We run the dip-painting line of a farm-machinery plant, and our own automation team will build and look after its equipment.
We need driverless floor vehicles that carry racks of hung steel parts between the loading stations and the dip line.

1. Eighteen vehicles, each with its rack, all built within one year.
2. Each carries 2,950 kg of parts. It hangs at least 55 parts at once, half of them up to 0.3 m long and the rest up to 0.8 m.
3. The stations' hoists take the rack from above by three points in line, 3.8 m apart and 7.05 m above the floor. They draw it off over one long side. The handover must work when the vehicle stops up to 10 mm off its mark.
4. It travels lengthwise and sideways, and turns on the spot. On the long runs it makes at least 1 m/s laden; sideways may be slower.
5. Bays and aisles leave 9.2 x 2.1 m for the vehicle.
6. It crosses pit covers that take 7.5 t in all. The floor has dips of up to 10 mm.
7. It follows the magnets in our floor and charges from our floor contacts, 48 V and 60 A. One charge gives two hours of driving.
8. People use the same aisles. It must protect them on every side, to EN ISO 3691-4.
9. The rack goes through the dip tank, so it may not hold liquid. The vehicle stands under dripping parts and must not build up static charge.
10. Our fitters must be able to free and move a dead vehicle, and to buy its wearing drive parts from catalogues.
11. This is a middle-priced machine: cost counts, but a stopped line costs more.
12. Our shop cuts, folds, welds and machines steel. The saw takes 6 m lengths and the laser's table 2.5 m. Eighteen vehicles pay for welding jigs, not for casting tools.

The designer's answer:

**What the hung load does**

I allow 3,650 kg for the vehicle with its load bar and rack, so it weighs 6,600 kg laden. Rolling resistance at 2.2% is 6,600 × 9.81 × 0.022 = 1.4 kN. The parts hang about 3.6 m up, which puts the common centre of gravity near 2.3 m. Tipping and grip therefore decide as much as strength does.

**Decisions**

1. **Posts on one long edge.** The rack leaves sideways, so that side stays open. A portal would put two posts in its way. Posts on the deck's middle line would bend less, but would leave parts only 240 mm behind the rack. Posts on the far edge leave over 1 m below the bar, and their weight helps to balance the rack. The price is a long lever of 1,125 mm from rack to post.
   - The left post carries most, as four of the seven rails hang in its bay: about 21 kN m. A 180 x 180 x 8 mm tube of S355 (section modulus 288 cm³) then sees 73 MPa, and about 95 MPa in a sideways stop.
   - The foot reaches 440 mm toward the rack, which keeps the pull on its outer M20 bolts under 12 kN each.
   - A 12 mm plate lies in the mitre of post and arm and backs the tube walls at the inner corner.

2. **A load bar with three open horns.** Pins in holes would need 10 mm of play all round. Instead, an 80 mm shoe on each upright comes down into the trough of a 20 mm horn. It has 15 mm of play along the bar. A sloping back and a 25 mm lead-in on the nose guide it across, and 2 mm a side remains once it is seated. The nose is 55 mm high, so a 75 mm lift, counted from where the shoe comes free, clears it by 20 mm. At 95 mm a rail would meet the middle horn. The bar is a 300 x 200 x 6 mm tube; about 22 kN m in its middle gives 45 MPa.

3. **Rack rails as open ladders.** Each rail is a 6 mm ladder plate under a 30 mm square tube, with 40 windows for hooks.
   - Seven rails at 425 kg make 2,975 kg. The sill sees 4.17 kN × 3.79 m / 8 / 0.101 m = 19.6 kN on 132 mm², about 150 MPa before local bending.
   - Two 8 mm holes level with the floor of each tube let it drain.
   - Seventy hooks of 8 mm wire are fitted, ten to a rail.

4. **Two steered drive wheels and four twin castors.** Four steered drives would double the motors and gearing. Roller-rimmed wheels would put the whole load on small rollers.
   - The near castors, under the rack, carry about 19 kN each on average, the left one a little more, against a rating of 29 kN. A sideways stop adds 6.6 t × 0.98 m/s² × 2.3 m / 1.24 m / 2 = 6 kN to each, so the left one's load must be measured. The drives stand on the lighter far side.
   - Turning about the deck's middle sets the wheels at 81° or 99°. A range of ±110° takes in both, so a wheel goes from sideways travel into a turn without swinging right round.

5. **Drive wheels pressed down by springs.** A rigid wheel would lose its grip in a dip. Two springs of 47 N/mm, shortened by 55 mm, give 5.2 kN, and the unit's weight adds about 1 kN. Over ±13 mm of travel the wheel force runs from 5.0 to 7.4 kN. When the laden vehicle stops sideways, these springs already leave the far castors almost no load; stronger ones would lift them.

   | | Needed | Available |
   |---|---|---|
   | Traction, both wheels | 1.4 kN rolling | 2 × 156 N m / 0.135 m = 2.3 kN; 5.8 kN peak |
   | Steering | 0.6 × 7.4 kN × 30 mm = 133 N m | 285 N m after 184:1 |
   | Wheel bearings in the reducer, upright load | 7.4 kN | 12.8 kN |

   - A side force of 0.6 × 7.4 = 4.4 kN at the floor puts 1.6 kN m on the slewing bearing and loads the reducer's bearings sideways, both to be confirmed with their makers. It also bends the guide pole, most at its lower bush, to about 145 MPa in 42CrMo4.
   - Only one 50 mm pole guides the unit, in bushes 311 mm apart. The second stops it from turning, with about 1 mm of play, so the poles needn't be exactly parallel.

6. **Weak brakes on purpose.** The laden vehicle tips sideways at about 9.81 × 0.44 / 2.3 = 1.9 m/s². Two 10 N m brakes give 2 × 10 × 34 / 0.135 = 5.0 kN. With rolling resistance that is just under 1 m/s², about half the limit. Brakes of twice the torque would come close to tipping it, if the tyres held.

7. **Battery low between the deck's inner beams.** Eight 6 V, 310 Ah blocks hold 14.9 kWh. Driving takes about 3 kW with the controls, so 70% of the charge lasts about 3.5 hours on paper. At this current the battery gives less.

8. **Protection in two layers.** Four corner scanners look out 77 mm above the floor, under the contact edges and over the foam bumpers. Where a station mutes them, speed drops to 0.15 m/s. The vehicle then stops in about 28 mm, with 0.1 s for the controls to react, and the edges give 40 mm. Steering and wheel encoders are safety types, PL d.

9. **Cables.** Power and signal cables lie apart in open trays under the inner beams. The wheel's cables go down the steering axis, where steering only twists them. A clamp and a shield keep them off the tyre.

**Making eighteen of them**

- Deck, posts and bar are hollow sections of S355, sawn and welded in jigs. The deck's 8 m members are butt welded from two halves. The bar's joints lie beside the saddles, where it bends far less than in the middle.
- Rails and cable trays come in lengths that the laser takes; each ladder is two equal halves.
- Thread patterns that span several members are drilled from templates after welding, since welding moves them.
- The wheel carriers' seats are machined after welding, for the same reason.
- Hoods and cabinets are 2 mm sheet, folded and powder coated, with skirted cabinet lids against drips. The flat covers are 3 mm steel and 4 mm aluminium.
- Gears are hobbed; poles and bushes are turned.
- Motors, reducers, brakes, encoders, slewing bearings and castors are bought.

**Assembly and service**

1. Weld the deck, drill it from templates and paint it.
2. Screw the pole feet on loosely, lower each slider over its poles, tighten the feet and fit the springs.
3. Bring each wheel carrier up from below; twelve M8 screws from above hold it. It comes out the same way.
4. Bolt on the hoods, bumpers and posts, then the castors, floor sensors and contact edges.
5. Fit the battery and cabinets, and lay the cables with the hoods off.
6. Bolt the bar to its saddles, then tighten the posts' feet.
7. Set the rack on by hoist.

**Check against the brief**

- *Eighteen a year:* the shapes suit the saw, laser and jigs; labour is not costed, and whether the shop's hours suffice for one year is still to be worked out.
- *2,950 kg:* missed for lasting use. The hooks suffice only if all are used: a rail's rating allows 42.5 kg each, so the 70 hold 2,975 kg, where 65 would hold 2,760 kg. A full load of 55 parts puts 53.6 kg on a hook. Up to 28 of them are long and share three rails, which puts 10 × 53.6 = 536 kg on one rail, so hooks and rails must be rated anew for that. The structure is to be proof-loaded. The mitre weld is the weak spot; I estimate 260 MPa at its toe. A proof load doesn't show fatigue, so posts and arms need a deeper tube, sized for this weld's life and within the pit covers' 7.5 t. The trips in that life are still to be counted. The model that follows has neither this tube nor the larger eyebolts and catalogue drive parts named below; all three hold up its release.
- *55 parts:* met, 70 hooks, 30 of them for long parts. A short part has at least 352 mm from its hook down to the next rail, a long one 1,132 mm.
- *Handover:* the lifting holes lie 3.8 m apart and 7.05 m up, as asked. Setting down is to be tested: the horns take 15 mm along and 25 mm across, which leaves 5 mm along and 15 mm across for a swaying rack or a vehicle that stands askew. A lead-in of 12 mm would leave only 2 mm across, and a shoe landing on a nose could drop the rack. Picking up is missed at full load: the posts lean about 30 mm at the bar, and the lifting points move about 70 mm, against 10 mm allowed. Even posts seven times as stiff would use up those 10 mm, and the deck gives as well, so the controller must also stop the vehicle set over sideways by the lean measured for each load, which isn't in the model yet; to be tested.
- *Travel:* 1.25 m/s lengthwise by gearing, to be tested laden. Sideways it is held to 0.3 m/s. The steering range allows a turn on the spot, also to be tested laden. Turning the castors from rest takes an estimated 3.5 kN, more than the continuous pull, so the controller also steers while rolling.
- *Space:* met, 8,200 x 1,890 mm over bumpers and edges, in 9,200 x 2,100 mm. The 105 mm left on each side take the 70 mm of set-over and 10 mm of stopping error.
- *Mass:* 6.6 t by estimate, perhaps 6.9 t once every piece is counted, against 7.5 t allowed; to be weighed.
- *Dips:* the drives follow 13 mm. The castors are unsprung and rely on the deck's twist; to be tested.
- *Magnets and charging:* sensor bars and a 48 V, 60 A collector are fitted. Two hours of driving is to be tested.
- *People:* to be assessed to the standard. Braking needs a grip of 0.5 in a dip, so it must be tried on a wet floor. Wet polyurethane may grip less, so the scanners' fields and the muted speed are set to the longest stop measured there.
- *Dip tank and static:* the rail tubes drain; a trailing steel wire leads off charge. Both are to be tested, as are the hoods and flat covers under drips, since they have no seals.
- *Dead vehicle:* to be tested. The brakes have hand releases; four M30 eyebolts, in bosses welded under the castor pads, lift the vehicle without its parts, and it can be jacked under the ends of the inner beams. A stiff deck may hang on two eyebolts. At 45° two of M24 would hold 2 × 1.29 = 2.6 t, against 3.65 t; two of M30 hold 2 × 2.3 = 4.6 t, but only in equal shares. On one diagonal the far eyebolt takes about 3,755 / 6,375 = 59%. Of the heaviest vehicle that the pit covers allow, 7.5 − 2.95 = 4.55 t without parts, that is 2.7 t, so the eyebolts must become M36, 3.3 t each at 45°, with bosses to suit.
- *Catalogue drive parts:* missed in part. Motors, reducers, brakes, encoders and slewing bearings come from catalogues. Gears, bushes and wheel rims are made to drawing, and a wheel maker casts the treads on. Gears, bushes and treaded wheels must be redrawn round catalogue sizes.
- *Cost:* not costed.

design.py (build123d, millimetres) builds the pieces and their assembly, and ends with product, the parts list, where each made piece names the folder of its shop programs. Its other words: bodies: what moves as one, the first standing still; joins: how the copies of a body hold; joints: a tree, each at 0 in the pose drawn; stops: copies that meet at the end of a range; couples: gears, screws, belts and cables; rolls: how it runs on the floor; springs: their two ends; cables: drawn only; order: each copy with the way it comes from, and how far; show: about six seconds of the product at work; along: threaded on before the wire is fixed; carries: the load of its use; yearly: how many are made in a year; spec: the ratings, loads, sizes and flows of such a product; drives: what moves each axis; tools: tool points with their payload. Part 1 of 5:

FILE: design.py
"""Omnidirectional load-bar carrier of a paint shop.

A welded deck runs on two sprung, steered drive wheels and four twin castors. Two posts on one long
edge reach over the deck and hold a load bar. The rack with the parts hangs in front of the bar,
on three horns; the stations' hoists set it on and lift it off.
"""

import math
from collections import namedtuple

from build123d import *


# ------------------------------------------------------------------------------------------- standards
PITCH = {3: 0.5, 4: 0.7, 5: 0.8, 6: 1.0, 8: 1.25, 10: 1.5, 12: 1.75, 16: 2.0, 20: 2.5, 30: 3.5}
CLEAR = {3: 3.4, 4: 4.5, 5: 5.5, 6: 6.6, 8: 9, 10: 11, 12: 13.5, 16: 17.5, 20: 22}
CAP_HEAD = {3: (5.5, 2.5), 4: (7, 3), 5: (8.5, 4), 6: (10, 5), 8: (13, 6), 10: (16, 8), 12: (18, 10)}  # across, key
HEXAGON = {5: (8, 3.5, 4.7), 10: (16, 6.4, 8.4), 16: (24, 10, 14.8), 20: (30, 12.5, 18)}  # flats, head, nut
BUTTON_HEAD = {5: (9.5, 2.75, 3), 6: (10.5, 3.3, 4)}  # across, height, key
LOCK_NUT = {5: 6.2, 10: 11.4}  # height over the collar
WASHER = {16: (17, 30, 3), 20: (21, 37, 3)}  # bore, outside, thickness
PANEL_D, PANEL_PITCH, PANEL_HOLE = 22, 1.5, 22.5  # M22 x 1.5 of IEC 60947-5-1 panel devices, and their hole of 22.3 to 22.7
CABLE_HOLE, PLUG_HOLE = 25, 40  # an M12 plug passes the first, an M23 plug the second
VENT = 8
PILOT_PLAY, SEAT_PLAY = 0.04, 0.16  # off a turned pilot; in a milled seat for a bought unit
DOWEL_PRESS = 0.03  # a hole that holds an m6 dowel is reamed so much under size
LEAD_IN = 1

ENDS = (-1, 1)
UP, DOWN = (0, 0, 1), (0, 0, -1)
LEFT, RIGHT = (-1, 0, 0), (1, 0, 0)
NEAR, FAR = (0, -1, 0), (0, 1, 0)
BASE = (Align.CENTER, Align.CENTER, Align.MIN)

# ------------------------------------------------------------------------------------------------ deck
DECK_L, DECK_W, DECK_TOP = 8000, 1800, 450
SIDE_W, SIDE_H, SIDE_T = 80, 320, 8  # wall
DECK_LOW = DECK_TOP - SIDE_H
# The saw takes 6 m, so each long member is two halves, butt welded in the middle
SIDE_Z = DECK_TOP - SIDE_H / 2
SIDE_Y, END_X = (DECK_W - SIDE_W) / 2, (DECK_L - SIDE_W) / 2
INNER_X, INNER_Y = DECK_L / 2 - SIDE_W, DECK_W / 2 - SIDE_W
BEAM_W, BEAM_H, BEAM_T = 100, 120, 5  # wall
STRUT_W = 60
BEAM_Z, BEAM_LOW = DECK_TOP - BEAM_H / 2, DECK_TOP - BEAM_H
NEAR_Y, FAR_Y = -560, 250
BAY_Y, BAY_W = (NEAR_Y + FAR_Y) / 2, FAR_Y - NEAR_Y - BEAM_W
NEAR_BAY_W, FAR_BAY_W = INNER_Y + NEAR_Y - BEAM_W / 2, INNER_Y - FAR_Y - BEAM_W / 2
NEAR_BAY_Y, FAR_BAY_Y = NEAR_BAY_W / 2 - INNER_Y, INNER_Y - FAR_BAY_W / 2
OUTER_X, POST_CROSS_X, MIDDLE_X = 3320, 3055, 2400
CROSS_X = [e * x for e in ENDS for x in (OUTER_X, POST_CROSS_X, MIDDLE_X)]
STRUT_X = [-170 + k * 1260 for k in (-1, 0, 1)]
POCKET_STRUT_X = (3030, 3420)
POCKET_X, POCKET_L = sum(POCKET_STRUT_X) / 2, POCKET_STRUT_X[1] - POCKET_STRUT_X[0] - STRUT_W
POCKET_Z, POCKET_T = 400, 5
PAD_T = 20
# The deck is lifted by a DIN 580 eyebolt in each castor pad and the boss under it, or jacked under the ends of its inner beams
EYEBOLT_AT, EYEBOLT_THREAD, EYEBOLT_L, EYEBOLT_COLLAR, EYEBOLT_D, EYEBOLT_EYE, EYEBOLT_H = (110, -90), 30, 45, 65, 108, 60, 109
EYEBOLT_BOSS_D, EYEBOLT_BOSS_H = 60, 30

# ------------------------------------------------------------------------- posts, saddles and load bar
POST_X, POST_W, POST_T, POST_TOP = 3150, 180, 8, 4620  # wall
FOOT_W, FOOT_FROM, FOOT_TO = 360, -440, 105  # along y from the post's middle
POST_Y = DECK_W / 2 - FOOT_TO  # the feet end flush with the deck's side
POST_PAD_T, FOOT_T = 25, 30
POST_Z = DECK_TOP + POST_PAD_T + FOOT_T
FOOT_BOLTS = [(s * 135, y) for s in ENDS for y in (50, -70, -230, -390)]
POST_CABLE_Z = 600
# A plate lies flush in the mitre of post and arm and backs their walls at the inner corner; the seat switch's lead passes through it
MITRE_T, MITRE_HOLE = 12, 80
MITRE_WAY, MITRE_BACK = (0, -1, 1), MITRE_T / math.sqrt(2)  # square to the mitre; what the plate takes off each tube's length
BAR_L, BAR_W, BAR_H, BAR_Z = 8100, 200, 300, 4390  # BAR_Z is its underside
BAR_T, BAR_CAP_T, BAR_DRAIN = 6, 6, 90
BAR_MIDDLE = BAR_Z + BAR_H / 2
SPLICE_X = 2950  # the saw takes 6 m, so the bar is butt welded and ground flush beside the saddles, where it bends least
BAR_END_X = (BAR_L / 2 + SPLICE_X) / 2
FACE_H = 250  # of the plates that are welded on the bar's sides, between its rounded edges
WEAR_X, WEAR_W, WEAR_T, STRAP_W = 3560, 280, 8, 100
STRAP_X = [e * x for e in ENDS for x in (1450, 3075)]
SADDLE_W, SEAT_T, SEAT_FROM, SEAT_TO = 340, 12, -90, 260  # a flat seat under the bar, which reaches back under the arm
# Six bolts draw a pad on the bar's back against the plate that closes the arm; their holes are of the coarse series of ISO 273
SADDLE_T, SADDLE_H, SADDLE_HOLE, SADDLE_RIB_X = 20, 280, 18.5, 60
SADDLE_BOLTS = [(s * 135, z) for s in ENDS for z in (-95, 0, 95)]
ARM_Z, ARM_END_Y, ARM_CABLE_Y = POST_TOP - POST_W / 2, BAR_W / 2 + 2 * SADDLE_T, 200
SWITCH_D, SEAT_SWITCH_D, SWITCH_L, SWITCH_PITCH = 12, 18, 55, 1  # M12 x 1 and M18 x 1 inductive switches of IEC 60947-5-2
SWITCH_NUT = {12: 17, 18: 24}  # flats

# ------------------------------------------------------------------------------------------------ rack
RACK_BAY, RACK_Y = 3800, -330
UPRIGHT_W, UPRIGHT_D, UPRIGHT_LOW, UPRIGHT_TOP = 10, 100, 1350, 7100
SHACKLE_HOLE, SHACKLE_EDGE = 25, 50  # the hoist takes the rack by the tops of its uprights
# A shoe on each upright lies in the trough of a horn on the bar. The two outer horns take the rack between them
SHOE_W, SHOE_H, SHOE_Z, SHOE_PLAY, HORN_PLAY = 80, 30, 4470, 2, 15
HORN_T, HORN_INSET, NOSE_W, NOSE_H, NOSE_LEAD, LEAD_ANGLE = 20, 15, 35, 55, 25, 30
HORN_OFF = (UPRIGHT_W + HORN_T) / 2 + HORN_PLAY  # from the middle of its upright
HOIST_LIFT = 75  # it takes the shoes over the horns' noses; at 95 a rail would meet the middle horn
# A switch beside each outer horn looks at the shoe's back and reports the rack seated; its lead passes through the bar
TAB_W, TAB_T, TAB_Y, TAB_EDGE, BAR_CABLE_X = 36, 8, -255, 18, 3880
SWITCH_X, SWITCH_Z = RACK_BAY + HORN_OFF + HORN_T / 2 + TAB_EDGE, SHOE_Z + SHOE_H / 2
# A rail is a ladder of plate under a square tube. It is rated 425 kg on ten hooks, so that the seven carry the payload.
# The laser's table takes 2.5 m, so each ladder is two like halves, butt welded
RAIL_L, RAIL_H, RAIL_T, RAIL_TUBE, RAIL_WALL, SILL_H = RACK_BAY - UPRIGHT_W, 130, 6, 30, 3, 22  # thickness and wall
WINDOW_W, WINDOW_H, WINDOW_R, WINDOW_PITCH, WINDOWS = 56, 70, 4, 92, 40
HOOK_EVERY, FIRST_WINDOW = 4, {-1: 1, 1: 3}  # a hook hangs in every fourth window of each bay, from this one on
LEFT_RAIL_TOP, RIGHT_RAIL_TOP, TIER_PITCH = 5210, 5320, 690
Tier = namedtuple("Tier", "bay top hooks")
BRACKET_TIERS = [*(Tier(-1, LEFT_RAIL_TOP - k * TIER_PITCH, 10) for k in range(3)), Tier(1, RIGHT_RAIL_TOP, 10)]
LEVER_TIERS = [Tier(-1, LEFT_RAIL_TOP - 3 * TIER_PITCH, 10), Tier(1, 4310, 10), Tier(1, 2840, 10)]
TIERS = sorted(BRACKET_TIERS + LEVER_TIERS)
# The two top rails meet the middle upright at different heights. A gusset on each backs the other's end
GUSSET, GUSSET_SNIPE, GUSSET_TOE = 100, 8, 6
HOOK_D, HOOK_R, HOOK_TIP, HOOK_DROP = 8, 12, 14, 230
HUNG_T, SLOT_W, SLOT_H, HUNG_BRIDGE = 4, 16, 44, 15
BRACKET_H, BRACKET_W, BRACKET_EYE, BRACKET_EAR, BRACKET_HORN = 335, 76, 50, (100, 95), (80, 20)  # ear and horn: reach from the eye, depth
LEVER_H, LEVER_W, LEVER_BLADE, LEVER_NECK = 915, 110, 450, 22

# ------------------------------------------------------------------------------- drive units
DRIVE_X, DRIVE_Y = (OUTER_X + BEAM_W / 2 + INNER_X) / 2, FAR_BAY_Y
DRIVE_BAY_L = INNER_X - OUTER_X - BEAM_W / 2
FLOAT, STEER, STEER_STOP = 13, 110, 120
# Two brakes of 10 N m stop the laden vehicle at 0.9 m/s2, half of what would tip it sideways, and in 1.2 m from its top speed.
BRAKE_TORQUE, RELEASE_R, RELEASE_ANGLE = 10, 110, 135  # the hand release frees the wheel of a dead vehicle
DRIVE_PAD_Z = 340
DRIVE_PAD_TOP = DRIVE_PAD_Z + PAD_T
WHEEL_D, WHEEL_W, RIM_D, RIM_BORE, WEB_T = 270, 90, 230, 196, 20
AXLE_Z, TYRE_BOND = WHEEL_D / 2, 0.04
WHEEL_PILOT, WHEEL_PCD = 50, 76
LEG_AT, LEG_T, LEG_W = 52, 20, 200  # LEG_AT and the like: along the axle, from the wheel's middle
LEG_NOTCH_W, LEG_NOTCH_H = 76, 30
REDUCER_D, REDUCER_FLANGE, REDUCER_PCD, REDUCER_AT, OUTPUT_D = 130, 190, 168, LEG_AT + LEG_T, 100
MOTOR_AT, MOTOR_D, MOTOR_L, MOTOR_FLANGE, MOTOR_PCD, MOTOR_PILOT = REDUCER_AT + 12, 126, 115, 150, 138, 80
BRAKE_AT, BRAKE_D, BRAKE_L, BRAKE_PCD = MOTOR_AT + MOTOR_L, 110, 36, 94
ENCODER_AT, ENCODER_D, ENCODER_L, ENCODER_PCD = BRAKE_AT + BRAKE_L, 58, 30, 69  # 58 mm industrial encoder
WHEEL_RATIO, GEARHEAD_RATIO = 34, 46
HEAD_Z, HEAD_T, HEAD_D, HEAD_SEAT_D, HEAD_SEAT_DEPTH = 302, 20, 278, 144, 2
RIB_X, RIB_T, RIB_L, RIB_H = 86, 10, 130, 52
SHIELD_W, SHIELD_H, SHIELD_L, SHIELD_T, SHIELD_BEND, SHIELD_FLANGE, SHIELD_SCREW_X = 96, 25, WHEEL_W, 2, 2.5, 28, 66
GRIP_AT, GRIP_L, GRIP_H, GRIP_T, GRIP_SCREW_X, GRIP_SQUEEZE, LEAD_X = 84, 70, 26, 12, 28, 0.5, 16  # the clamp of the wheel's cables
MODULE, RING_TEETH, PINION_TEETH, BACKLASH = 3, 96, 24, 0.2
GEAR_CENTRES = MODULE * (RING_TEETH + PINION_TEETH) / 2
RING_W, RING_BOSS, RING_BOSS_D, RING_BORE, RING_SPIGOT = 27, 3, 140, 72, 6
RING_Z = HEAD_Z + HEAD_T - HEAD_SEAT_DEPTH + RING_BOSS
SLEW_BORE, SLEW_RACE, SLEW_D, SLEW_H, SLEW_INNER_PCD, SLEW_OUTER_PCD = 90, 146, 210, 25, 112, 187  # crossed roller ring RU148X
SLEW_HOLES, SLEW_COUNTERBORE = 12, (14, 8.6)
SLEW_Z, SLEW_RECESS = RING_Z + RING_W + RING_BOSS, 3
SLIDER_Z, SLIDER_T, SLIDER_R, SLIDER_BORE = SLEW_Z + SLEW_H - SLEW_RECESS, 25, 145, 152
SLIDER_TOP = SLIDER_Z + SLIDER_T
POLE_ARM_W, GEAR_ARM_W = 120, 130
DOG_R, DOG_D, DOG_L, DOG_OUT, CLOCK_R, CLOCK_D = 125, 16, 40, 18, 100, 10
CLOCK_PLAY = 0.5  # the pin only finds the ring gear's place; the screws carry the torque
STOP_ANGLE = STEER_STOP + 2 * math.degrees(math.asin(DOG_D / 2 / DOG_R))
LIMIT_ANGLE = 116  # the dog's edge trips the switch 4 degrees earlier, between the end of the range and the stop
# The first pole guides the slider, in two bushes far apart. The second only keeps it from turning, in one short bush with play,
# so that the poles needn't be parallel and the pad needn't be faced.
POLE_AT, POLE_D, POLE_PLAY, FOLLOWER_PLAY, POLE_THREAD = 165, 50, 0.2, 1, 20  # pressing a bush in takes up 0.08 of the play
POLES = [(s * POLE_AT, s * POLE_AT) for s in ENDS]
POLE_SEAT_D, POLE_PRESS, POLE_HEAD_D, POLE_HEAD_T, POLE_TAPER, POLE_UPPER_THREAD = 52, 0.07, 58, 5, 5, 94
COLLAR_D, COLLAR_H, COLLAR_HOLE = 70, 8, 74
POLE_FLANGE_D, POLE_FLANGE_T, POLE_PCD, POLE_FOOT_L = 116, 16, 96, 61
POLE_Z = DRIVE_PAD_TOP + COLLAR_H - POLE_FOOT_L
BUSH_D, BUSH_L, FOLLOWER_L, BUSH_FLANGE_D, BUSH_FLANGE_T, BUSH_PRESS = 62, 35, 20, 70, 3, 0.09
SLEEVE_D, SLEEVE_BORE, SLEEVE_H, SLEEVE_FLANGE_D, SLEEVE_FLANGE_T, SLEEVE_PCD, BUSH_SEAT_L = 76, 58, 330, 116, 36, 98, BUSH_L + 2
SLEEVE_Z, SLEEVE_TOP = DRIVE_PAD_TOP + COLLAR_H + FLOAT + BUSH_FLANGE_T, SLIDER_TOP + SLEEVE_H
NIPPLE_Z, NIPPLE_THREAD = 26, 5.5  # it feeds the room between the two bushes
SPRING_D, SPRING_WIRE, SPRING_COILS, SPRING_FITTED, SPRING_FREE = 108, 14, 10, 320, 375  # 47 N/mm, 2.6 kN as fitted
SPRING_Z = SLIDER_TOP + SLEEVE_FLANGE_T
POLE_TOP = SLEEVE_TOP + BUSH_FLANGE_T + FLOAT
CAP_D, CAP_T, CAP_SPIGOT_D, CAP_SPIGOT_H = 114, 15, 78, SPRING_Z + SPRING_FITTED - POLE_TOP
GEARHEAD_ANGLE, FEEDBACK_ANGLE = 135, 315
GEARHEAD_D, GEARHEAD_H, GEARHEAD_FLANGE, GEARHEAD_PCD, NOSE_D, NOSE_L = 76, 100, 120, 100, 60, 38
SERVO_D, SERVO_H, SERVO_FLANGE, SERVO_PCD = 76, 170, 80, 90
PINION_Z, PINION_W, PINION_BORE, KEY_W, KEY_TOP = RING_Z - 2, RING_W + 5, 20, 6, 12.8  # keyway of DIN 6885
RETAINER_D, RETAINER_T = 34, 4
FEEDBACK_Z, FEEDBACK_W, FEEDBACK_HUB, FEEDBACK_H, FEEDBACK_BORE, SET_SCREW_Z = RING_Z + 11, 14, 28, 39, 10, 30
FEEDBACK_PILOT, FEEDBACK_PILOT_L, FEEDBACK_SHAFT_L = 36, 10, 20  # the clamping flange of a 58 mm encoder: pilot 36 x 10, shaft 10 x 20
FEEDBACK_FLANGE, FEEDBACK_PCD, FEEDBACK_L, FEEDBACK_POCKET, FEEDBACK_SINK = 64, 74, 55, 92, 15
FEEDBACK_FACE = SLIDER_TOP - FEEDBACK_SINK
DISTRIBUTOR_X = 205
ENTRY_Y, ENTRY_FRAME, ENTRY_HOLE, ENTRY_PITCH = -208, (147, 58, 17), (112, 36), 21  # a split entry frame on the cut-out of a 24-pole connector
ENTRY_SCREWS = [(s * 65, t * 16) for s in ENDS for t in ENDS]
GUARD_L, GUARD_W, GUARD_T, GUARD_BEND, GUARD_HOLE, GUARD_GAP = 522, 490, 2, 2.5, 298, 2  # inside sizes
GUARD_DROP, GUARD_SPACER_D, GUARD_SPACER_T, GUARD_SLOT = 42, 14, 3.5, (112, 24)
GUARD_SLOT_Y = ENTRY_Y - 5  # the motor cable is still in its bend where it passes the guard

# ----------------------------------------------------------------------------------- castors
CASTOR_D, CASTOR_W, CASTOR_TRACK, CASTOR_TRAIL, CASTOR_AXLE = 250, 60, 82, 60, 30
CASTOR_CROWN = 2  # hard, crowned treads scrub round with 3.5 kN at full load; the controller also steers while it rolls
CASTOR_H = BEAM_LOW - PAD_T
CASTOR_PLATE, CASTOR_PLATE_T = (140, 175), 12
CASTOR_BOLTS = [(x, y) for x in (-52.5, 52.5) for y in (-70, 70)]  # holes 140 x 105
CASTOR_Y, FAR_CASTOR_X, CASTOR_PAD_L = 620, 2730, 300
CASTORS = [(e * x, y) for e in ENDS for x, y in ((DRIVE_X, -CASTOR_Y), (FAR_CASTOR_X, CASTOR_Y))]
PAD_LAP = 10

# ---------------------------------------------------------------------------------------------- covers
HOOD_L, HOOD_W, HOOD_TOP, HOOD_T, HOOD_BEND, HOOD_FOOT = 470, 500, 855, 2, 2.5, 24
HOOD_H = HOOD_TOP - DRIVE_PAD_TOP
HOOD_SCREW_X, HOOD_SCREW_Y = HOOD_L / 2 + 14, 130
HANDLE_SPAN, HANDLE_H, HANDLE_D, HANDLE_GAP = 120, 42, 12, 110
LID_FROM, LID_TO, LID_T = (3400, -880), (3980, -450), 3
LID_X, LID_Y = (LID_FROM[0] + LID_TO[0]) / 2, (LID_FROM[1] + LID_TO[1]) / 2
LID_SCREWS = [(s * 200, y - LID_Y) for s in ENDS for y in (-SIDE_Y, NEAR_Y)]
LID_HANDLE_Y = -45
CABINET_L, CABINET_W, CABINET_H, CABINET_T, CABINET_BEND, CABINET_LIP = 1200, 600, 298, 2, 2.5, 35
CABINET_X, CABINET_Z = 620, 245
CABINET_SKIRT, CABINET_PLAY = 22, 2
CABINET_SCREWS = [(x, s * (CABINET_W / 2 - 20)) for x in (-500, 0, 500) for s in ENDS]
CRADLE_W, CRADLE_T, CRADLE_BEND, CRADLE_TOP, CRADLE_X, CRADLE_BOLT_Y = 70, 8, 16, 410, 525, 215
PANEL_L, PANEL_W, PANEL_T, SPACER_D, SPACER_T, SPACER_H = 1110, 500, 8, 20, 5, 5
PANEL_Z = CABINET_Z + CABINET_T + SPACER_H
PANEL_TOP = PANEL_Z + PANEL_T
PANEL_BOLTS = [(s * CRADLE_X, t * CRADLE_BOLT_Y) for s in ENDS for t in ENDS]
TRAY_X, TRAY_L, TRAY_Z, TRAY_T, TRAY_BEND, TRAY_TOP, TRAY_END_H = -1800, 840, 60, 5, 10, 420, 200
BLOCK, POLE_OFF, TERMINAL_D, TERMINAL_H = (176, 296, 333), 95, 22, 25  # BCI group 902
FOAM, BLOCK_PLAY = (250, 50, 8), 6  # the blocks squeeze the pads by a quarter
BLOCKS = [((k - 1.5) * BLOCK[0], s * BLOCK[1] / 2) for s in ENDS for k in range(4)]
PACK_X, PACK_Y, KERB_H = 2 * BLOCK[0] + BLOCK_PLAY, BLOCK[1] + BLOCK_PLAY, 60
BLOCK_TOP = TRAY_Z + TRAY_T + BLOCK[2]
CLAMP_W, CLAMP_T, CLAMP_ROD_X, CLAMP_ROD_L = 50, 8, 390, 375
LINK_Z, LINK_Y = BLOCK_TOP + 18, BLOCK[1] / 2 - POLE_OFF
END_HOLE_Y = (-LINK_Y, LINK_Y, 170)
BATTERY_CABLES, SEAT_CABLE = (13, 13, 16), 10  # diameters; the first three go through those holes
COVER_X, COVER_L, COVER_W, COVER_T = -1795, 1100, BAY_W + 100, 4
COVER_SCREWS = [(x, s * (COVER_W / 2 - 20)) for x in (-480, 0, 480) for s in ENDS]
SIGN_T = 2
POST_SIGN, POST_SIGN_Z = (315, 430), 1610
TYPE_PLATE, TYPE_PLATE_Z = (250, 105), 260

# -------------------------------------------------------------------------------- guards and sensors
# The scanners' fields stop the vehicle before it touches anyone. Where a station mutes them, the safety controller holds it to
# 0.15 m/s, from which it stops in 28 mm; the edges give 40 mm and the bumpers 84 mm. Sideways it allows 0.3 m/s at most.
EDGE_L, EDGE_W, EDGE_H, EDGE_FLANGE, EDGE_FLANGE_T, EDGE_SCREW_Y = 2500, 70, 40, 35, 4, 850
EDGE_Y = DECK_W / 2 + 45
EDGE_X, EDGE_SCREW_X = (-EDGE_L, 0, EDGE_L), [(k - 1.5) * 760 for k in range(4)]
# A scanner hangs in each corner and looks out along the diagonal. Its plane, 77 mm up, passes under the edges and over the bumpers
SCANNER_W, SCANNER_H, SCANNER_Z, SCANNER_CAP, SCANNER_WINDOW, SCANNER_GAP = 80, 95, 58, 8, 22, 2
SCANNER_OFF = SCANNER_W / 2 + SCANNER_GAP
SCANNER_X, SCANNER_Y = INNER_X - SCANNER_OFF, INNER_Y - SCANNER_OFF
SCANNER_TOP, SCANNER_PCD, SCANNER_SOCKET_R = SCANNER_Z + SCANNER_H, 48, 41
SCANNER_PLATE_W, SCANNER_PLATE_H, SCANNER_PLATE_T, SCANNER_PLATE_BEND, SCANNER_SCREW_Y, SCANNER_WALL_Z = 56, 62, 4, 5, 16, 200
BUMPER_Z, BUMPER_T, BUMPER_FROM, BUMPER_TO, BUMPER_W, BUMPER_INNER = 40, 8, 3765, 3980, 1780, (3910, 820)
RUBBER_TO, RUBBER_H, RUBBER_GRIP, RUBBER_LIP = 4100, 24, 15, 4  # 120 mm of foam stand before the plate, 36 mm above the floor
BUMPER_POSTS, BUMPER_POST_D, BUMPER_POST_T = [(3950, s * 400) for s in ENDS], 18, 4
BUMPER_DROP = DECK_LOW - BUMPER_Z - BUMPER_T
STAY_OFF, STAY_W, STAY_T, STAY_BEND, STAY_FOOT, STAY_SCREW, KEY_HOLE = 80, 25, 3, 4, 26, 16, 8  # each corner's stay stands edge on to its scanner
STAY_X, STAY_Y = SCANNER_X - STAY_OFF, SCANNER_Y + STAY_OFF
# Stop buttons and lamps are plugged onto their leads, which run inside the rim, and screwed into its wall.
STEM_L, STOP_L, STOP_COLLAR = 20, 46, 45
STOP_X, STOP_Z = 3960, 255
LAMP_Y, LAMP_Z, EXIT_Z = 680, 360, 259  # the leads of a corner leave the rim under its lamp
PENDANT_X, PENDANT_Z, PENDANT_FLANGE = -3820, 240, (100, 44, 4)
PENDANT_SCREWS = [(s * 36, 0) for s in ENDS]
HANGER_W, HANGER_SPAN, HANGER_Z, HANGER_T, HANGER_BEND, HANGER_FLANGE = 60, 340, 70, 3, 4, 50
HANGER_SCREW_Y, SENSOR_SCREW_Y, SENSOR_SOCKET_Y = HANGER_SPAN / 2 + 30, 100, 225
SENSOR = (60, 500, 40)
SENSOR_SCREWS, HANGER_SCREWS = ([(0, s * y) for s in ENDS] for y in (SENSOR_SCREW_Y, HANGER_SCREW_Y))
HANGER_X = (-POST_CROSS_X, POST_CROSS_X, -MIDDLE_X)
DRAG_D, DRAG_OFF, DRAG_L = 3, 80, 50  # the drag wire hangs clear of the charging bar
NAVIGATION_Y, NAVIGATION_DOME = 440, (65, 86, 24)  # the dome over the gyro: place, diameter, height
RADIO_X, SHELF_L, SHELF_W, SHELF_T, SHELF_Z = 2640, 285, 110, 5, 340
ANTENNA_THREAD = 16

# ------------------------------------------------------------------------------- electrics
# A housing: its size, its sockets on top as name: (x, y, diameter), and its ports in the long faces as name: (x, side, height, diameter).
# Two M5 screws hold its ears.
Housing = namedtuple("Housing", "size sockets ports", defaults=({},))
SOCKET_H, EAR, EAR_T, EAR_SLOT, POWER_PORT, SIGNAL_PORT = 14, 18, 4, 9, 28, 48
TRACTION_DRIVE = Housing((200, 140, 60), {"dc": (-40, -45, 20), "in": (75, 0, 12), "out": (-75, 0, 12), "safe in": (75, 30, 12), "safe out": (-75, 30, 12), "speed": (0, 50, 12)},
                         {"motor": (-50, 1, POWER_PORT, 40), "feedback": (50, 1, SIGNAL_PORT, 12)})
STEERING_DRIVE = Housing((140, 100, 60), {"dc": (0, -30, 16), "in": (50, 0, 12), "out": (-50, 0, 12), "safe in": (50, 30, 12), "safe out": (-50, 30, 12)},
                         {"motor": (-30, 1, POWER_PORT, 18), "feedback": (30, 1, SIGNAL_PORT, 12)})
FUSE = Housing((90, 40, 45), {"in": (-30, 0, 18), "out": (30, 0, 18)})
ISOLATOR = Housing((70, 76, 70), {"in": (-22, 0, 18), "out": (22, 0, 18), "tap": (0, -26, 14)})
SPINDLE_FLAT, KNOB_PRESS, KNOB_H = 1, 0.025, 22
ISOLATOR_X, ISOLATOR_Z, SPINDLE_D, SPINDLE_HOLE, KNOB_GAP, KNOB_GRIP = -270, 488, 8, 12, 1, 8  # in the far wall, above the deck
CONTACTOR = Housing((70, 76, 80), {"in": (-22, 0, 18), "out": (22, 0, 18), "coil": (0, -27, 12), "in tap": (-22, 27, 8), "out tap": (22, 27, 8)})
PRECHARGE = Housing((60, 30, 16), {"in": (-22, 0, 8), "out": (22, 0, 8)})
REGULATOR = Housing((150, 90, 50), {"dc": (0, 28, 14)})
CONVERTER = Housing((160, 98, 40), {"dc": (-50, 30, 14), "out": (55, 0, 14)})
BUSBAR = Housing((860, 50, 35), {"minus": (-410, 0, 18), "charge": (-375, 8, 18), "tap": (-270, -12, 14), "plus": (20, -10, 18), "regulator": (200, -12, 14), "converter": (370, -12, 14),
                                 ("steering", -1): (-340, 12, 16), ("traction", -1): (-60, 12, 20), ("traction", 1): (220, 12, 20), ("steering", 1): (400, 12, 16)})
CONTROLLER = Housing((260, 150, 60), {"can": (-110, 0, 12), "supply": (-110, -50, 12), "io": (110, 20, 12), "safety": (110, -30, 12)},
                     {**{("navigation", e): (50 * e, 1, SIGNAL_PORT, 12) for e in ENDS}, **{("radio", e): (70 * e, -1, SIGNAL_PORT, 12) for e in ENDS}})
IO_MODULE = Housing((200, 100, 62), {"bus": (-80, 20, 12), "brakes": (-40, -30, 14), "safe": (60, -30, 12)}, {("trunk", e): (45 * e, 1, SIGNAL_PORT, 20) for e in ENDS})
SAFETY_CONTROLLER = Housing((160, 110, 90), {"bus": (-60, 35, 12), "torque off": (-30, 35, 12), ("speed", 1): (0, 35, 12), ("speed", -1): (30, 35, 12), "angles": (60, 35, 12), "supply": (-60, 0, 12), "channels": (-60, -35, 14)},
                            {("trunk", e): (45 * e, -1, SIGNAL_PORT, 18) for e in ENDS})
SAFETY_BOX = Housing((200, 80, 50), {(k, row): (28 * k, 22 * row, 14) for k in range(-3, 4) for row in ENDS})
RADIO_BOX = Housing((130, 90, 60), {}, {k: (25 * k, -1, 14, 12) for k in ENDS})
NAVIGATION_BOX = Housing((240, 110, 115), {}, {"bus": (60, -1, 88, 12)})
DISTRIBUTOR = Housing((130, 44, 30), {"trunk": (-50, 0, 18), "feedback": (-24, 0, 12), "brake": (0, 0, 12), ("limit", -1): (24, 0, 12), ("limit", 1): (48, 0, 12)})
Unit = namedtuple("Unit", "housing x y")  # a housing at its place on a panel
ROW_Y = 110
POWER_UNITS = {("steering", -1): Unit(STEERING_DRIVE, -380, ROW_Y), ("traction", -1): Unit(TRACTION_DRIVE, -150, ROW_Y), ("traction", 1): Unit(TRACTION_DRIVE, 130, ROW_Y), ("steering", 1): Unit(STEERING_DRIVE, 360, ROW_Y),
               "busbar": Unit(BUSBAR, -40, 0), "fuse": Unit(FUSE, -450, -130), "contactor 1": Unit(CONTACTOR, -175, -130), "contactor 2": Unit(CONTACTOR, -42, -130), "precharge": Unit(PRECHARGE, -42, -60),
               "regulator": Unit(REGULATOR, 160, -140), "converter": Unit(CONVERTER, 380, -140)}
AMPLIFIERS = list(POWER_UNITS)[:4]
CONTROL_UNITS = {"controller": Unit(CONTROLLER, -90, ROW_Y), "io": Unit(IO_MODULE, 300, ROW_Y), "safety": Unit(SAFETY_CONTROLLER, 300, -130)}
BOARD_CORNER, BOARD_HOLE = 3, 3.2
BOARD_L, BOARD_W, BOARD_T, BOARD_AT, STANDOFF_H, STANDOFF_D = 200, 120, 1.6, (-380, -130), 16, 4.2
BOARD_SCREWS = [(x, y) for x in (-94, 0, 94) for y in (-54, 54)]
BOARD_PLUGS = {"supply": (-72, -38), "channels": (40, -38), "controller": (-70, 38), "safety": (-44, 38), "coil 1": (-5, 38), "coil 2": (23, 38), "brakes": (58, 38)}
PLUG_H = 12
# An open cable tray hangs under each inner beam. Its spacers stand in a row between the motor cables and the signal cables.
DUCT_L, DUCT_W, DUCT_H, DUCT_T, DUCT_BEND, DUCT_AT = 2250, 120, 26, 2, 2.5, 419  # DUCT_AT: from the middle of the bays
DUCT_SPACER_H, DUCT_SCREW_X, DUCT_DIP, FEED_Z = 80, 800, 80, 268
DUCT_Z, DUCT_X = BEAM_LOW - DUCT_SPACER_H, (-DUCT_L, 0, DUCT_L)
MOTOR_CABLE, TRUNK_CABLE, LEAD = 18, 10, 6  # diameters
Run = namedtuple("Run", "cabinet unit port lane d")  # lane: outward from the tray's middle; d: the cable's diameter
RUNS = {(name, e): run for e in ENDS for name, run in {
    "traction": Run(-1, ("traction", e), "motor", -47, MOTOR_CABLE),
    "steering": Run(-1, ("steering", e), "motor", -24, TRUNK_CABLE),
    "signals": Run(1, "io", ("trunk", e), 15, TRUNK_CABLE),
    "wheel angle": Run(-1, ("traction", e), "feedback", 28, LEAD),
    "rotor angle": Run(-1, ("steering", e), "feedback", 38, LEAD),
    "navigation": Run(1, "controller", ("navigation", e), 48, LEAD),
    "safety": Run(1, "safety", ("trunk", e), -44, TRUNK_CABLE),
    "radio": Run(1, "controller", ("radio", e), -24, LEAD)}.items()}
ENTRY_X = {name: (k - 2) * ENTRY_PITCH for k, name in enumerate(("rotor angle", "wheel angle", "signals", "steering", "traction"))}  # outward along the deck
Link = namedtuple("Link", "start end y z d")  # a lead from the power cabinet to the control cabinet, and its hole in their ends
LINKS = [Link(("contactor 1", "coil"), ("board", "coil 1"), -240, 430, LEAD), Link(("contactor 2", "coil"), ("board", "coil 2"), -200, 445, LEAD),
         Link(("converter", "out"), ("board", "supply"), -160, 400, TRUNK_CABLE), Link((("steering", 1), "in"), ("controller", "can"), 110, 415, LEAD),
         Link((("steering", 1), "safe in"), ("safety", "torque off"), 150, 460, LEAD), Link((("traction", 1), "speed"), ("safety", ("speed", 1)), 190, 475, LEAD),
         Link((("traction", -1), "speed"), ("safety", ("speed", -1)), 230, 490, LEAD)]
UNITS = {-1: POWER_UNITS, 1: CONTROL_UNITS}


# ----------------------------------------------------------------------------------------------- holes
Bore = namedtuple("Bore", "at way d depth kind pitch", defaults=("plain", None))  # kind: plain, ream, tap, blind tap


def polar(r, degrees):
    return r * math.cos(math.radians(degrees)), r * math.sin(math.radians(degrees))


def circle_of(pcd, count, start=0.0, centre=(0, 0)):
    return [tuple(c + v for c, v in zip(centre, polar(pcd / 2, start + 360 * k / count))) for k in range(count)]


def from_top(spots, top, d, kind="plain", depth=None, pitch=None):
    """Holes down from a face at z = top, through to z = 0 unless a depth is given."""
    return [Bore((x, y, top), DOWN, d, depth or top, kind, pitch) for x, y in spots]


def ears(housing):
    return [(s * (housing.size[0] + EAR) / 2, 0) for s in ENDS]


def port(run):
    """Where a run is plugged in, from the middle of its cabinet's underside, and the side that it leaves by."""
    unit = UNITS[run.cabinet][run.unit]
    x, side, height, _ = unit.housing.ports[run.port]
    return (unit.x + x, unit.y + side * (unit.housing.size[1] / 2 + SOCKET_H), PANEL_TOP - CABINET_Z + height), side


def wall_hole(x, z, d, kind="plain", pitch=None):
    """A hole in the rim's outer wall."""
    return Bore((x, -SIDE_W / 2, z - SIDE_Z), FAR, d, SIDE_T, kind, pitch)


def device_hole(x, z):
    return wall_hole(x, z, PANEL_D, "tap", PANEL_PITCH)


def exit_hole(x, z):
    return Bore((x, SIDE_W / 2, z - SIDE_Z), NEAR, CABLE_HOLE, SIDE_T)


def against(way):
    return tuple(-v for v in way)


GEARHEAD_AT, FEEDBACK_AT = polar(GEAR_CENTRES, GEARHEAD_ANGLE), polar(GEAR_CENTRES, FEEDBACK_ANGLE)
DOG_AT, CLOCK_AT = (0, -DOG_R), (0, CLOCK_R)
STOP_PINS = [polar(DOG_R, 270 + s * STOP_ANGLE) for s in ENDS]
LIMIT_SWITCHES = [polar(DOG_R, 270 + s * LIMIT_ANGLE) for s in ENDS]
RING_SCREWS, SLEW_SCREWS = circle_of(SLEW_INNER_PCD, SLEW_HOLES, 15), circle_of(SLEW_OUTER_PCD, SLEW_HOLES, 15)
WHEEL_SCREWS, REDUCER_SCREWS = circle_of(WHEEL_PCD, 6), circle_of(REDUCER_PCD, 8, 22.5)
MOTOR_SCREWS, BRAKE_SCREWS, ENCODER_SCREWS = circle_of(MOTOR_PCD, 4, 45), circle_of(BRAKE_PCD, 3, 30), circle_of(ENCODER_PCD, 2)
POLE_SCREWS, SLEEVE_SCREWS, GEARHEAD_SCREWS = circle_of(POLE_PCD, 6, 15), circle_of(SLEEVE_PCD, 6, 30), circle_of(GEARHEAD_PCD, 4)
SERVO_SCREWS, FEEDBACK_SCREWS = circle_of(SERVO_PCD, 4, 45), circle_of(FEEDBACK_PCD, 4, 45)
SLIDER_CLAMPS = circle_of(250, 4, 0)[1::2] + [polar(150, a) for a in (45, 225)]  # tooling holes
HOOD_SCREWS = [(s * HOOD_SCREW_X, t * HOOD_SCREW_Y) for s in ENDS for t in ENDS]
HANDLE_SCREWS = [(s * HANDLE_GAP / 2, t * HANDLE_SPAN / 2) for s in ENDS for t in ENDS]
DISTRIBUTOR_SCREWS = [(DISTRIBUTOR_X, x) for x, _ in ears(DISTRIBUTOR)]
SHIELD_SCREWS, GRIP_SCREWS = [(s * SHIELD_SCREW_X, 0) for s in ENDS], [(s * GRIP_SCREW_X, -GRIP_AT) for s in ENDS]
SCANNER_SCREWS, DUCT_SCREWS = circle_of(SCANNER_PCD, 2, 90), [(s * DUCT_SCREW_X, 0) for s in ENDS]
STAY_TOP, STAY_LOW = ((STAY_X + x, STAY_Y + y) for x, y in circle_of(2 * STAY_SCREW, 2, 45))


def about(centre, spots):
    return [(centre[0] + x, centre[1] + y) for x, y in spots]


def in_half(holes, e):
    return [hole for hole in holes if hole.at[0] * e > 0]


# Threads whose pattern spans several members are drilled from templates once the deck is welded.
FAR_SIDE_HOLES = (  # its outer face looks to -y
    [Bore((x + dx, SIDE_Y - EDGE_SCREW_Y, -SIDE_H / 2), UP, 6, SIDE_T, "tap") for x in EDGE_X for dx in EDGE_SCREW_X]
    + [Bore((e * STAY_TOP[0], SIDE_Y - STAY_TOP[1], -SIDE_H / 2), UP, 5, SIDE_T, "tap") for e in ENDS]
    + [device_hole(e * STOP_X, STOP_Z) for e in ENDS])
NEAR_SIDE_HOLES = (
    FAR_SIDE_HOLES + [wall_hole(PENDANT_X, PENDANT_Z, PANEL_HOLE), exit_hole(PENDANT_X, PENDANT_Z)]
    + [wall_hole(x, z, 5, "tap") for x, z in about((PENDANT_X, PENDANT_Z), PENDANT_SCREWS)]
    + [Bore((e * LID_X + x, 0, SIDE_H / 2), DOWN, 5, SIDE_T, "tap") for e in ENDS for x, _ in LID_SCREWS[::2]])
END_HOLES = (
    [Bore((y, END_X - x, -SIDE_H / 2), UP, 8, SIDE_T, "tap") for x, y in BUMPER_POSTS]
    + [hole for s in ENDS for hole in (device_hole(s * LAMP_Y, LAMP_Z), exit_hole(s * LAMP_Y, EXIT_Z))]
    + [Bore((s * SCANNER_Y + t * SCANNER_SCREW_Y, SIDE_W / 2, SCANNER_WALL_Z - SIDE_Z), NEAR, 6, SIDE_T, "tap") for s in ENDS for t in ENDS])
BEAM_HOLES = {y: [Bore((x + dx, BAY_Y + s * DUCT_AT - y, -BEAM_H / 2), UP, 6, BEAM_T, "tap") for x in DUCT_X for dx, _ in DUCT_SCREWS]
              + [Bore((COVER_X + x, BAY_Y + dy - y, BEAM_H / 2), DOWN, 5, BEAM_T, "tap") for x, dy in COVER_SCREWS if dy * s > 0] for y, s in zip((NEAR_Y, FAR_Y), ENDS)}
BEAM_HOLES[NEAR_Y] += [Bore((e * LID_X + x, 0, BEAM_H / 2), DOWN, 5, BEAM_T, "tap") for e in ENDS for x, _ in LID_SCREWS[::2]]
VENT_HOLE = [Bore((0, 0, -BEAM_H / 2), UP, VENT, BEAM_T)]
CROSS_HOLES = (
    VENT_HOLE + [Bore((x, -BEAM_W / 2, 0), FAR, 5, BEAM_T, "tap") for x, _ in ears(SAFETY_BOX)]
    + [Bore((s * HANGER_SCREW_Y, 0, -BEAM_H / 2), UP, 5, BEAM_T, "tap") for s in ENDS])
POCKET_HOLES = from_top([(0, 0)], POCKET_T, ANTENNA_THREAD, "tap", pitch=PANEL_PITCH)
NEAR_PAD_HOLES = from_top(CASTOR_BOLTS, PAD_T, 12, "tap") + from_top([EYEBOLT_AT], PAD_T, EYEBOLT_THREAD, "tap")
FAR_PAD_HOLES = NEAR_PAD_HOLES + from_top(about((0, NAVIGATION_Y - CASTOR_Y), ears(NAVIGATION_BOX)), PAD_T, 5, "tap")
DRIVE_PAD_HOLES = (from_top([spot for pole in POLES for spot in about(pole, POLE_SCREWS)], PAD_T, 10, "tap") + from_top(HOOD_SCREWS, PAD_T, 6, "tap")
                   + from_top(DISTRIBUTOR_SCREWS + about((0, ENTRY_Y), ENTRY_SCREWS), PAD_T, 5, "tap"))
POLE_FOOT_HOLES = [Bore((x, y, 0), DOWN, CLEAR[10], POLE_FLANGE_T) for x, y in POLE_SCREWS]
POST_PAD_HOLES = from_top(FOOT_BOLTS, POST_PAD_T, 20, "tap")
FOOT_HOLES = from_top(FOOT_BOLTS, FOOT_T, CLEAR[20])
POST_HOLES = [Bore((0, -POST_W / 2, POST_CABLE_Z - POST_Z), FAR, CABLE_HOLE, POST_T)]
ARM_HOLES = [Bore((0, ARM_CABLE_Y - POST_Y, POST_W / 2), DOWN, CABLE_HOLE, POST_T)]
SADDLE_HOLES, BAR_PAD_HOLES = from_top(SADDLE_BOLTS, SADDLE_T, SADDLE_HOLE), from_top(SADDLE_BOLTS, SADDLE_T, 16, "tap")
BAR_END_HOLES = [Bore((BAR_CABLE_X - BAR_END_X, s * BAR_W / 2, SWITCH_Z - BAR_MIDDLE), (0, -s, 0), CABLE_HOLE, BAR_T) for s in ENDS]
TAB_HOLES = from_top([(0, 0)], TAB_T, SEAT_SWITCH_D, "tap", pitch=SWITCH_PITCH)
UPRIGHT_HOLES = [Bore((UPRIGHT_W / 2, 0, UPRIGHT_TOP - SHACKLE_EDGE - UPRIGHT_LOW), LEFT, SHACKLE_HOLE, UPRIGHT_W)]
RAIL_VENTS = [Bore((e * (RAIL_L / 2 - RAIL_TUBE), RAIL_TUBE / 2, RAIL_WALL + (VENT - RAIL_TUBE) / 2), NEAR, VENT, 2 * RAIL_WALL) for e in ENDS]  # in the tube's back, level with its floor so that it drains
SHELF_HOLES = from_top(ears(RADIO_BOX), SHELF_T, 5, "tap")
CRADLE_HOLES = from_top([(0, s * CRADLE_BOLT_Y) for s in ENDS], CRADLE_T, 8, "tap")
PANEL_HOLES = {c: from_top([spot for u in units.values() for spot in about((u.x, u.y), ears(u.housing))], PANEL_T, 5, "tap") for c, units in UNITS.items()}
PANEL_HOLES[1] += from_top(about(BOARD_AT, BOARD_SCREWS), PANEL_T, STANDOFF_D)
RIM_HOLES = [Bore((x, y, 0), UP, CLEAR[10], WEB_T) for x, y in WHEEL_SCREWS]
HEAD_HOLES = from_top(RING_SCREWS, HEAD_T, 8, "tap") + from_top(SHIELD_SCREWS + GRIP_SCREWS, HEAD_T, 5, "tap") + from_top([CLOCK_AT], HEAD_T, CLOCK_D - DOWEL_PRESS, "ream")
HEAD_CLAMP_HOLES = from_top(circle_of(250, 4), HEAD_T, CLEAR[8])  # tooling holes
GRIP_HOLES = [Bore((x, -GRIP_H, GRIP_T / 2), FAR, CLEAR[5], GRIP_H) for x, _ in GRIP_SCREWS]
RING_HOLES = from_top(RING_SCREWS, RING_W + RING_BOSS, CLEAR[8], depth=RING_W + 2 * RING_BOSS) + from_top([DOG_AT], RING_W, DOG_D - DOWEL_PRESS, "ream") + from_top([CLOCK_AT], RING_W, CLOCK_D + CLOCK_PLAY)
LEG_HOLES = from_top(REDUCER_SCREWS, LEG_T, 10, "tap")
SLEEVE_HOLES = [Bore((x, y, 0), UP, 8, 18, "blind tap") for x, y in SLEEVE_SCREWS] + [Bore((SLEEVE_FLANGE_D / 2, 0, NIPPLE_Z), LEFT, 6, (SLEEVE_FLANGE_D - SLEEVE_BORE) / 2 + 1, "tap")]
FEEDBACK_HOLES = [Bore((FEEDBACK_HUB / 2, 0, SET_SCREW_Z), LEFT, 4, FEEDBACK_HUB / 2, "tap")]
SLIDER_HOLES = (
    from_top(SLIDER_CLAMPS, SLIDER_T, CLEAR[8]) + from_top(STOP_PINS, SLIDER_T, DOG_D - DOWEL_PRESS, "ream")
    + from_top(LIMIT_SWITCHES, SLIDER_T, SWITCH_D, "tap", pitch=SWITCH_PITCH) + from_top(SLEW_SCREWS + about(GEARHEAD_AT, GEARHEAD_SCREWS), SLIDER_T, 8, "tap")
    + [Bore((x, y, 0), UP, 5, SLIDER_T - FEEDBACK_SINK, "tap") for x, y in about(FEEDBACK_AT, FEEDBACK_SCREWS)])
BUMPER_HOLES = from_top([(STAY_LOW[0] - END_X, s * STAY_LOW[1]) for s in ENDS], BUMPER_T, 5, "tap")
SLEEVE_COUNTERBORE = (14, SLEEVE_Z - SLIDER_Z)


# ------------------------------------------------------------------------------------- common features
def drill(holes):
    """Cuts a list of holes into the part in hand."""
    for d, depth, kind in dict.fromkeys(hole[2:5] for hole in holes):
        with Locations(*[Plane(hole.at, z_dir=hole.way) for hole in holes if hole[2:5] == (d, depth, kind)]):
            Cylinder(d / 2, depth, align=BASE, mode=Mode.SUBTRACT)
            if kind == "blind tap":
                Cylinder((d - PITCH[d]) / 2, depth + 3 * PITCH[d], align=BASE, mode=Mode.SUBTRACT)


def hollow_section(w, h, wall, plane):
    """Cold-formed hollow section of EN 10219."""
    with BuildSketch(plane) as section:
        RectangleRounded(w, h, 2 * wall)
        RectangleRounded(w - 2 * wall, h - 2 * wall, wall, mode=Mode.SUBTRACT)
    return section.sketch


def outline(points, plane=Plane.XY, corner=0):
    with BuildSketch(plane) as shape:
        with BuildLine():
            Polyline(*points, close=True)
        make_face()
        if corner:
            fillet(shape.vertices(), corner)
    return shape.sketch


def folded(path, t, radius, plane=Plane.YZ):
    """The section of a sheet that is folded square along a path through its middle."""
    ways = [(Vector(b) - Vector(a)).normalized() for a, b in zip(path, path[1:])]
    normals = [Vector(-w.Y, w.X) for w in ways]
    shifts = [normals[0], *(a + b for a, b in zip(normals, normals[1:])), normals[-1]]
    sides = [[Vector(p) + s * (side * t / 2) for p, s in zip(path, shifts)] for side in (1, -1)]
    with BuildSketch(plane) as section:
        with BuildLine():
            Polyline(*sides[0], *reversed(sides[1]), close=True)
        make_face()
        for k in range(1, len(path) - 1):
            turns_left = ways[k - 1].cross(ways[k]).Z > 0
            for points, inside in zip(sides, (turns_left, not turns_left)):
                fillet(section.vertices().sort_by_distance(points[k])[0], radius if inside else radius + t)
    return section.sketch


def turned(profile):
    """Revolves a closed profile of (radius, z) about Z into the part in hand."""
    revolve(outline(profile, Plane.XZ), Axis.Z)


def step(d, z0, z1, mode=Mode.ADD, at=(0, 0)):
    """A round step from z0 to z1."""
    with Locations((*at, min(z0, z1))):
        Cylinder(d / 2, abs(z1 - z0), align=BASE, mode=mode)


def bore(d, z0, z1, spots=((0, 0),)):
    with Locations(*[(x, y, z0) for x, y in spots]):
        Cylinder(d / 2, z1 - z0, align=BASE, mode=Mode.SUBTRACT)

def spur_gear(teeth):
    """Involute teeth of 20 degrees, 2.25 modules deep; a tooth lies on +x."""
    pitch_r, angle = MODULE * teeth / 2, math.radians(20)
    base_r, tip_r, root_r = pitch_r * math.cos(angle), pitch_r + MODULE, pitch_r - 1.25 * MODULE
    involute = lambda a: math.tan(a) - a
    half = lambda r: math.degrees((math.pi * MODULE / 2 - BACKLASH) / (2 * pitch_r) + involute(angle) - involute(math.acos(min(base_r / r, 1))))
    low_r = max(base_r, root_r)
    with BuildLine() as tooth:
        for s in ENDS:
            ThreePointArc(*(polar(r, s * half(r)) for r in (low_r, pitch_r, tip_r)))
            if low_r > root_r:
                Line(polar(root_r, s * half(low_r)), polar(low_r, s * half(low_r)))
        ThreePointArc(*(polar(tip_r, s * half(tip_r)) for s in (-1, 0, 1)))
        ThreePointArc(*(polar(root_r, a) for a in (half(low_r), 180 / teeth, 360 / teeth - half(low_r))))
    return Face(Wire([edge.rotate(Axis.Z, 360 * k / teeth) for k in range(teeth) for edge in tooth.edges()]))


def plate(length, width, t, corner, holes=(), centre=(0, 0)):
    with BuildPart() as part:
        with BuildSketch(), Locations(centre):
            RectangleRounded(length, width, corner)
        extrude(amount=t)
        drill(holes)
    return part.part


def sawn_tube(d, wall, length):
    with BuildPart() as tube:
        with BuildSketch():
            Circle(d / 2)
            Circle(d / 2 - wall, mode=Mode.SUBTRACT)
        extrude(amount=length)
    return tube.part


# ------------------------------------------------------------------------------------------------ deck
def rim_member(length, holes, ends=ENDS):
    """A member of the deck's rim along X, or one half of it, with mitred ends; its outer face looks to -y."""
    with BuildPart() as member:
        for e in ends:
            extrude(hollow_section(SIDE_W, SIDE_H, SIDE_T, Plane.YZ), e * length / 2)
            split(bisect_by=Plane((e * (length - SIDE_W) / 2, 0, 0), z_dir=(e, 1, 0)), keep=Keep.BOTTOM)
        drill(holes)
    return member.part


def inner_member(width, length, holes):
    with BuildPart() as member:
        extrude(hollow_section(width, BEAM_H, BEAM_T, Plane.YZ), length / 2, both=True)
        drill(holes)
    return member.part


def half_beam(y, e):
    with BuildPart() as beam:
        extrude(hollow_section(BEAM_W, BEAM_H, BEAM_T, Plane.YZ), e * INNER_X)
        drill(in_half(BEAM_HOLES[y], e))
    return beam.part


def half_side(holes, e):
    return rim_member(DECK_L, in_half(holes, e), [e])


def make_left_near_side():
    return half_side(NEAR_SIDE_HOLES, -1)


def make_right_near_side():
    return half_side(NEAR_SIDE_HOLES, 1)


def make_left_far_side():
    return half_side(FAR_SIDE_HOLES, 1)


def make_right_far_side():
    return half_side(FAR_SIDE_HOLES, -1)


def make_end_member():
    return rim_member(DECK_W, END_HOLES)


def make_left_near_beam():
    return half_beam(NEAR_Y, -1)


def make_right_near_beam():
    return half_beam(NEAR_Y, 1)


def make_left_far_beam():
    return half_beam(FAR_Y, -1)


def make_right_far_beam():
    return half_beam(FAR_Y, 1)


def make_cross_member():
    return inner_member(BEAM_W, BAY_W, CROSS_HOLES)


def make_near_outrigger():
    return inner_member(BEAM_W, NEAR_BAY_W, VENT_HOLE)


def make_far_outrigger():
    return inner_member(BEAM_W, FAR_BAY_W, VENT_HOLE)


def make_near_strut():
    return inner_member(STRUT_W, NEAR_BAY_W, VENT_HOLE)


def make_far_strut():
    return inner_member(STRUT_W, FAR_BAY_W, VENT_HOLE)


def make_pocket_plate():
    return plate(POCKET_L, NEAR_BAY_W, POCKET_T, 15, POCKET_HOLES)


def make_radio_shelf():
    """Its origin lies under the radio, and its -x edge on the cross member."""
    return plate(SHELF_L, SHELF_W, SHELF_T, 5, SHELF_HOLES, (MIDDLE_X + BEAM_W / 2 + SHELF_L / 2 - RADIO_X, 0))


def castor_pad(y0, y1, holes):
    """Its origin lies on the castor's swivel axis."""
    return plate(CASTOR_PAD_L, y1 - y0, PAD_T, 15, holes, (0, (y0 + y1) / 2))


def make_near_castor_pad():
    return castor_pad(CASTOR_Y - INNER_Y, CASTOR_Y + NEAR_Y + BEAM_W / 2 + PAD_LAP, NEAR_PAD_HOLES)


def make_far_castor_pad():
    return castor_pad(FAR_Y - BEAM_W / 2 - PAD_LAP - CASTOR_Y, INNER_Y - CASTOR_Y, FAR_PAD_HOLES)


def make_eyebolt_boss():
    """Welded under a castor pad; the thread is cut through both."""
    return sawn_tube(EYEBOLT_BOSS_D, (EYEBOLT_BOSS_D - EYEBOLT_THREAD) / 2, EYEBOLT_BOSS_H)


def make_drive_pad():
    with BuildPart() as pad:
        with BuildSketch() as sketch:
            RectangleRounded(DRIVE_BAY_L, FAR_BAY_W, 25)
            Circle(MODULE * (RING_TEETH / 2 + 1) + 8, mode=Mode.SUBTRACT)
            with Locations(GEARHEAD_AT, FEEDBACK_AT):
                Circle(MODULE * (PINION_TEETH / 2 + 1) + 9, mode=Mode.SUBTRACT)
            with Locations(*POLES):
                Circle(COLLAR_HOLE / 2, mode=Mode.SUBTRACT)
            with Locations((0, ENTRY_Y)):
                RectangleRounded(*ENTRY_HOLE, 5, mode=Mode.SUBTRACT)
        extrude(amount=PAD_T)
        drill(DRIVE_PAD_HOLES)
    return pad.part


def make_post_pad():
    return plate(FOOT_W, FOOT_TO - FOOT_FROM, POST_PAD_T, 20, POST_PAD_HOLES, (0, (FOOT_FROM + FOOT_TO) / 2))


def u_path(width, height, t):
    """The middle line of a trough whose underside lies on z = 0."""
    y = (width - t) / 2
    return [(-y, height), (-y, t / 2), (y, t / 2), (y, height)]


CRADLE_PATH = u_path(BAY_W, CRADLE_TOP - CABINET_Z + CRADLE_T, CRADLE_T)
TRAY_PATH = u_path(BAY_W, TRAY_TOP - TRAY_Z, TRAY_T)
DUCT_PATH = u_path(DUCT_W, DUCT_H, DUCT_T)


def make_cradle():
    with BuildPart() as cradle:
        extrude(folded(CRADLE_PATH, CRADLE_T, CRADLE_BEND), CRADLE_W / 2, both=True)
        drill(CRADLE_HOLES)
    return cradle.part


def make_battery_tray():
    with BuildPart() as tray:
        extrude(folded(TRAY_PATH, TRAY_T, TRAY_BEND), TRAY_L / 2, both=True)
        bore(CLEAR[10], 0, TRAY_T, [(s * CLAMP_ROD_X, 0) for s in ENDS])
    return tray.part


def make_cable_tray():
    with BuildPart() as tray:
        extrude(folded(DUCT_PATH, DUCT_T, DUCT_BEND), DUCT_L / 2, both=True)
        bore(CLEAR[6], 0, DUCT_T, DUCT_SCREWS)
    return tray.part


def make_tray_spacer():
    return sawn_tube(GUARD_SPACER_D, GUARD_SPACER_T, DUCT_SPACER_H)


def end_plate(width, height, t, radius, holes=()):
    """Closes a trough: it stands in the trough's bends, with its lower edge on y = 0."""
    with BuildPart() as end:
        with BuildSketch():
            with Locations((0, height / 2)):
                RectangleRounded(width, height, radius)
            for x, y, d in holes:
                with Locations((x, y)):
                    Circle(d / 2, mode=Mode.SUBTRACT)
        extrude(amount=t)
    return end.part


def make_tray_end():
    return end_plate(BAY_W - 2 * TRAY_T, TRAY_END_H, TRAY_T, TRAY_BEND)


def make_tray_kerb():
    """Stands on edge beside the battery; its lower edge lies on y = 0."""
    return plate(2 * PACK_X, KERB_H, TRAY_T, 5, centre=(0, KERB_H / 2))


def make_battery_clamp():
    return plate(2 * CLAMP_ROD_X + CLAMP_W, CLAMP_W, CLAMP_T, 10, from_top([(s * CLAMP_ROD_X, 0) for s in ENDS], CLAMP_T, CLEAR[10]))
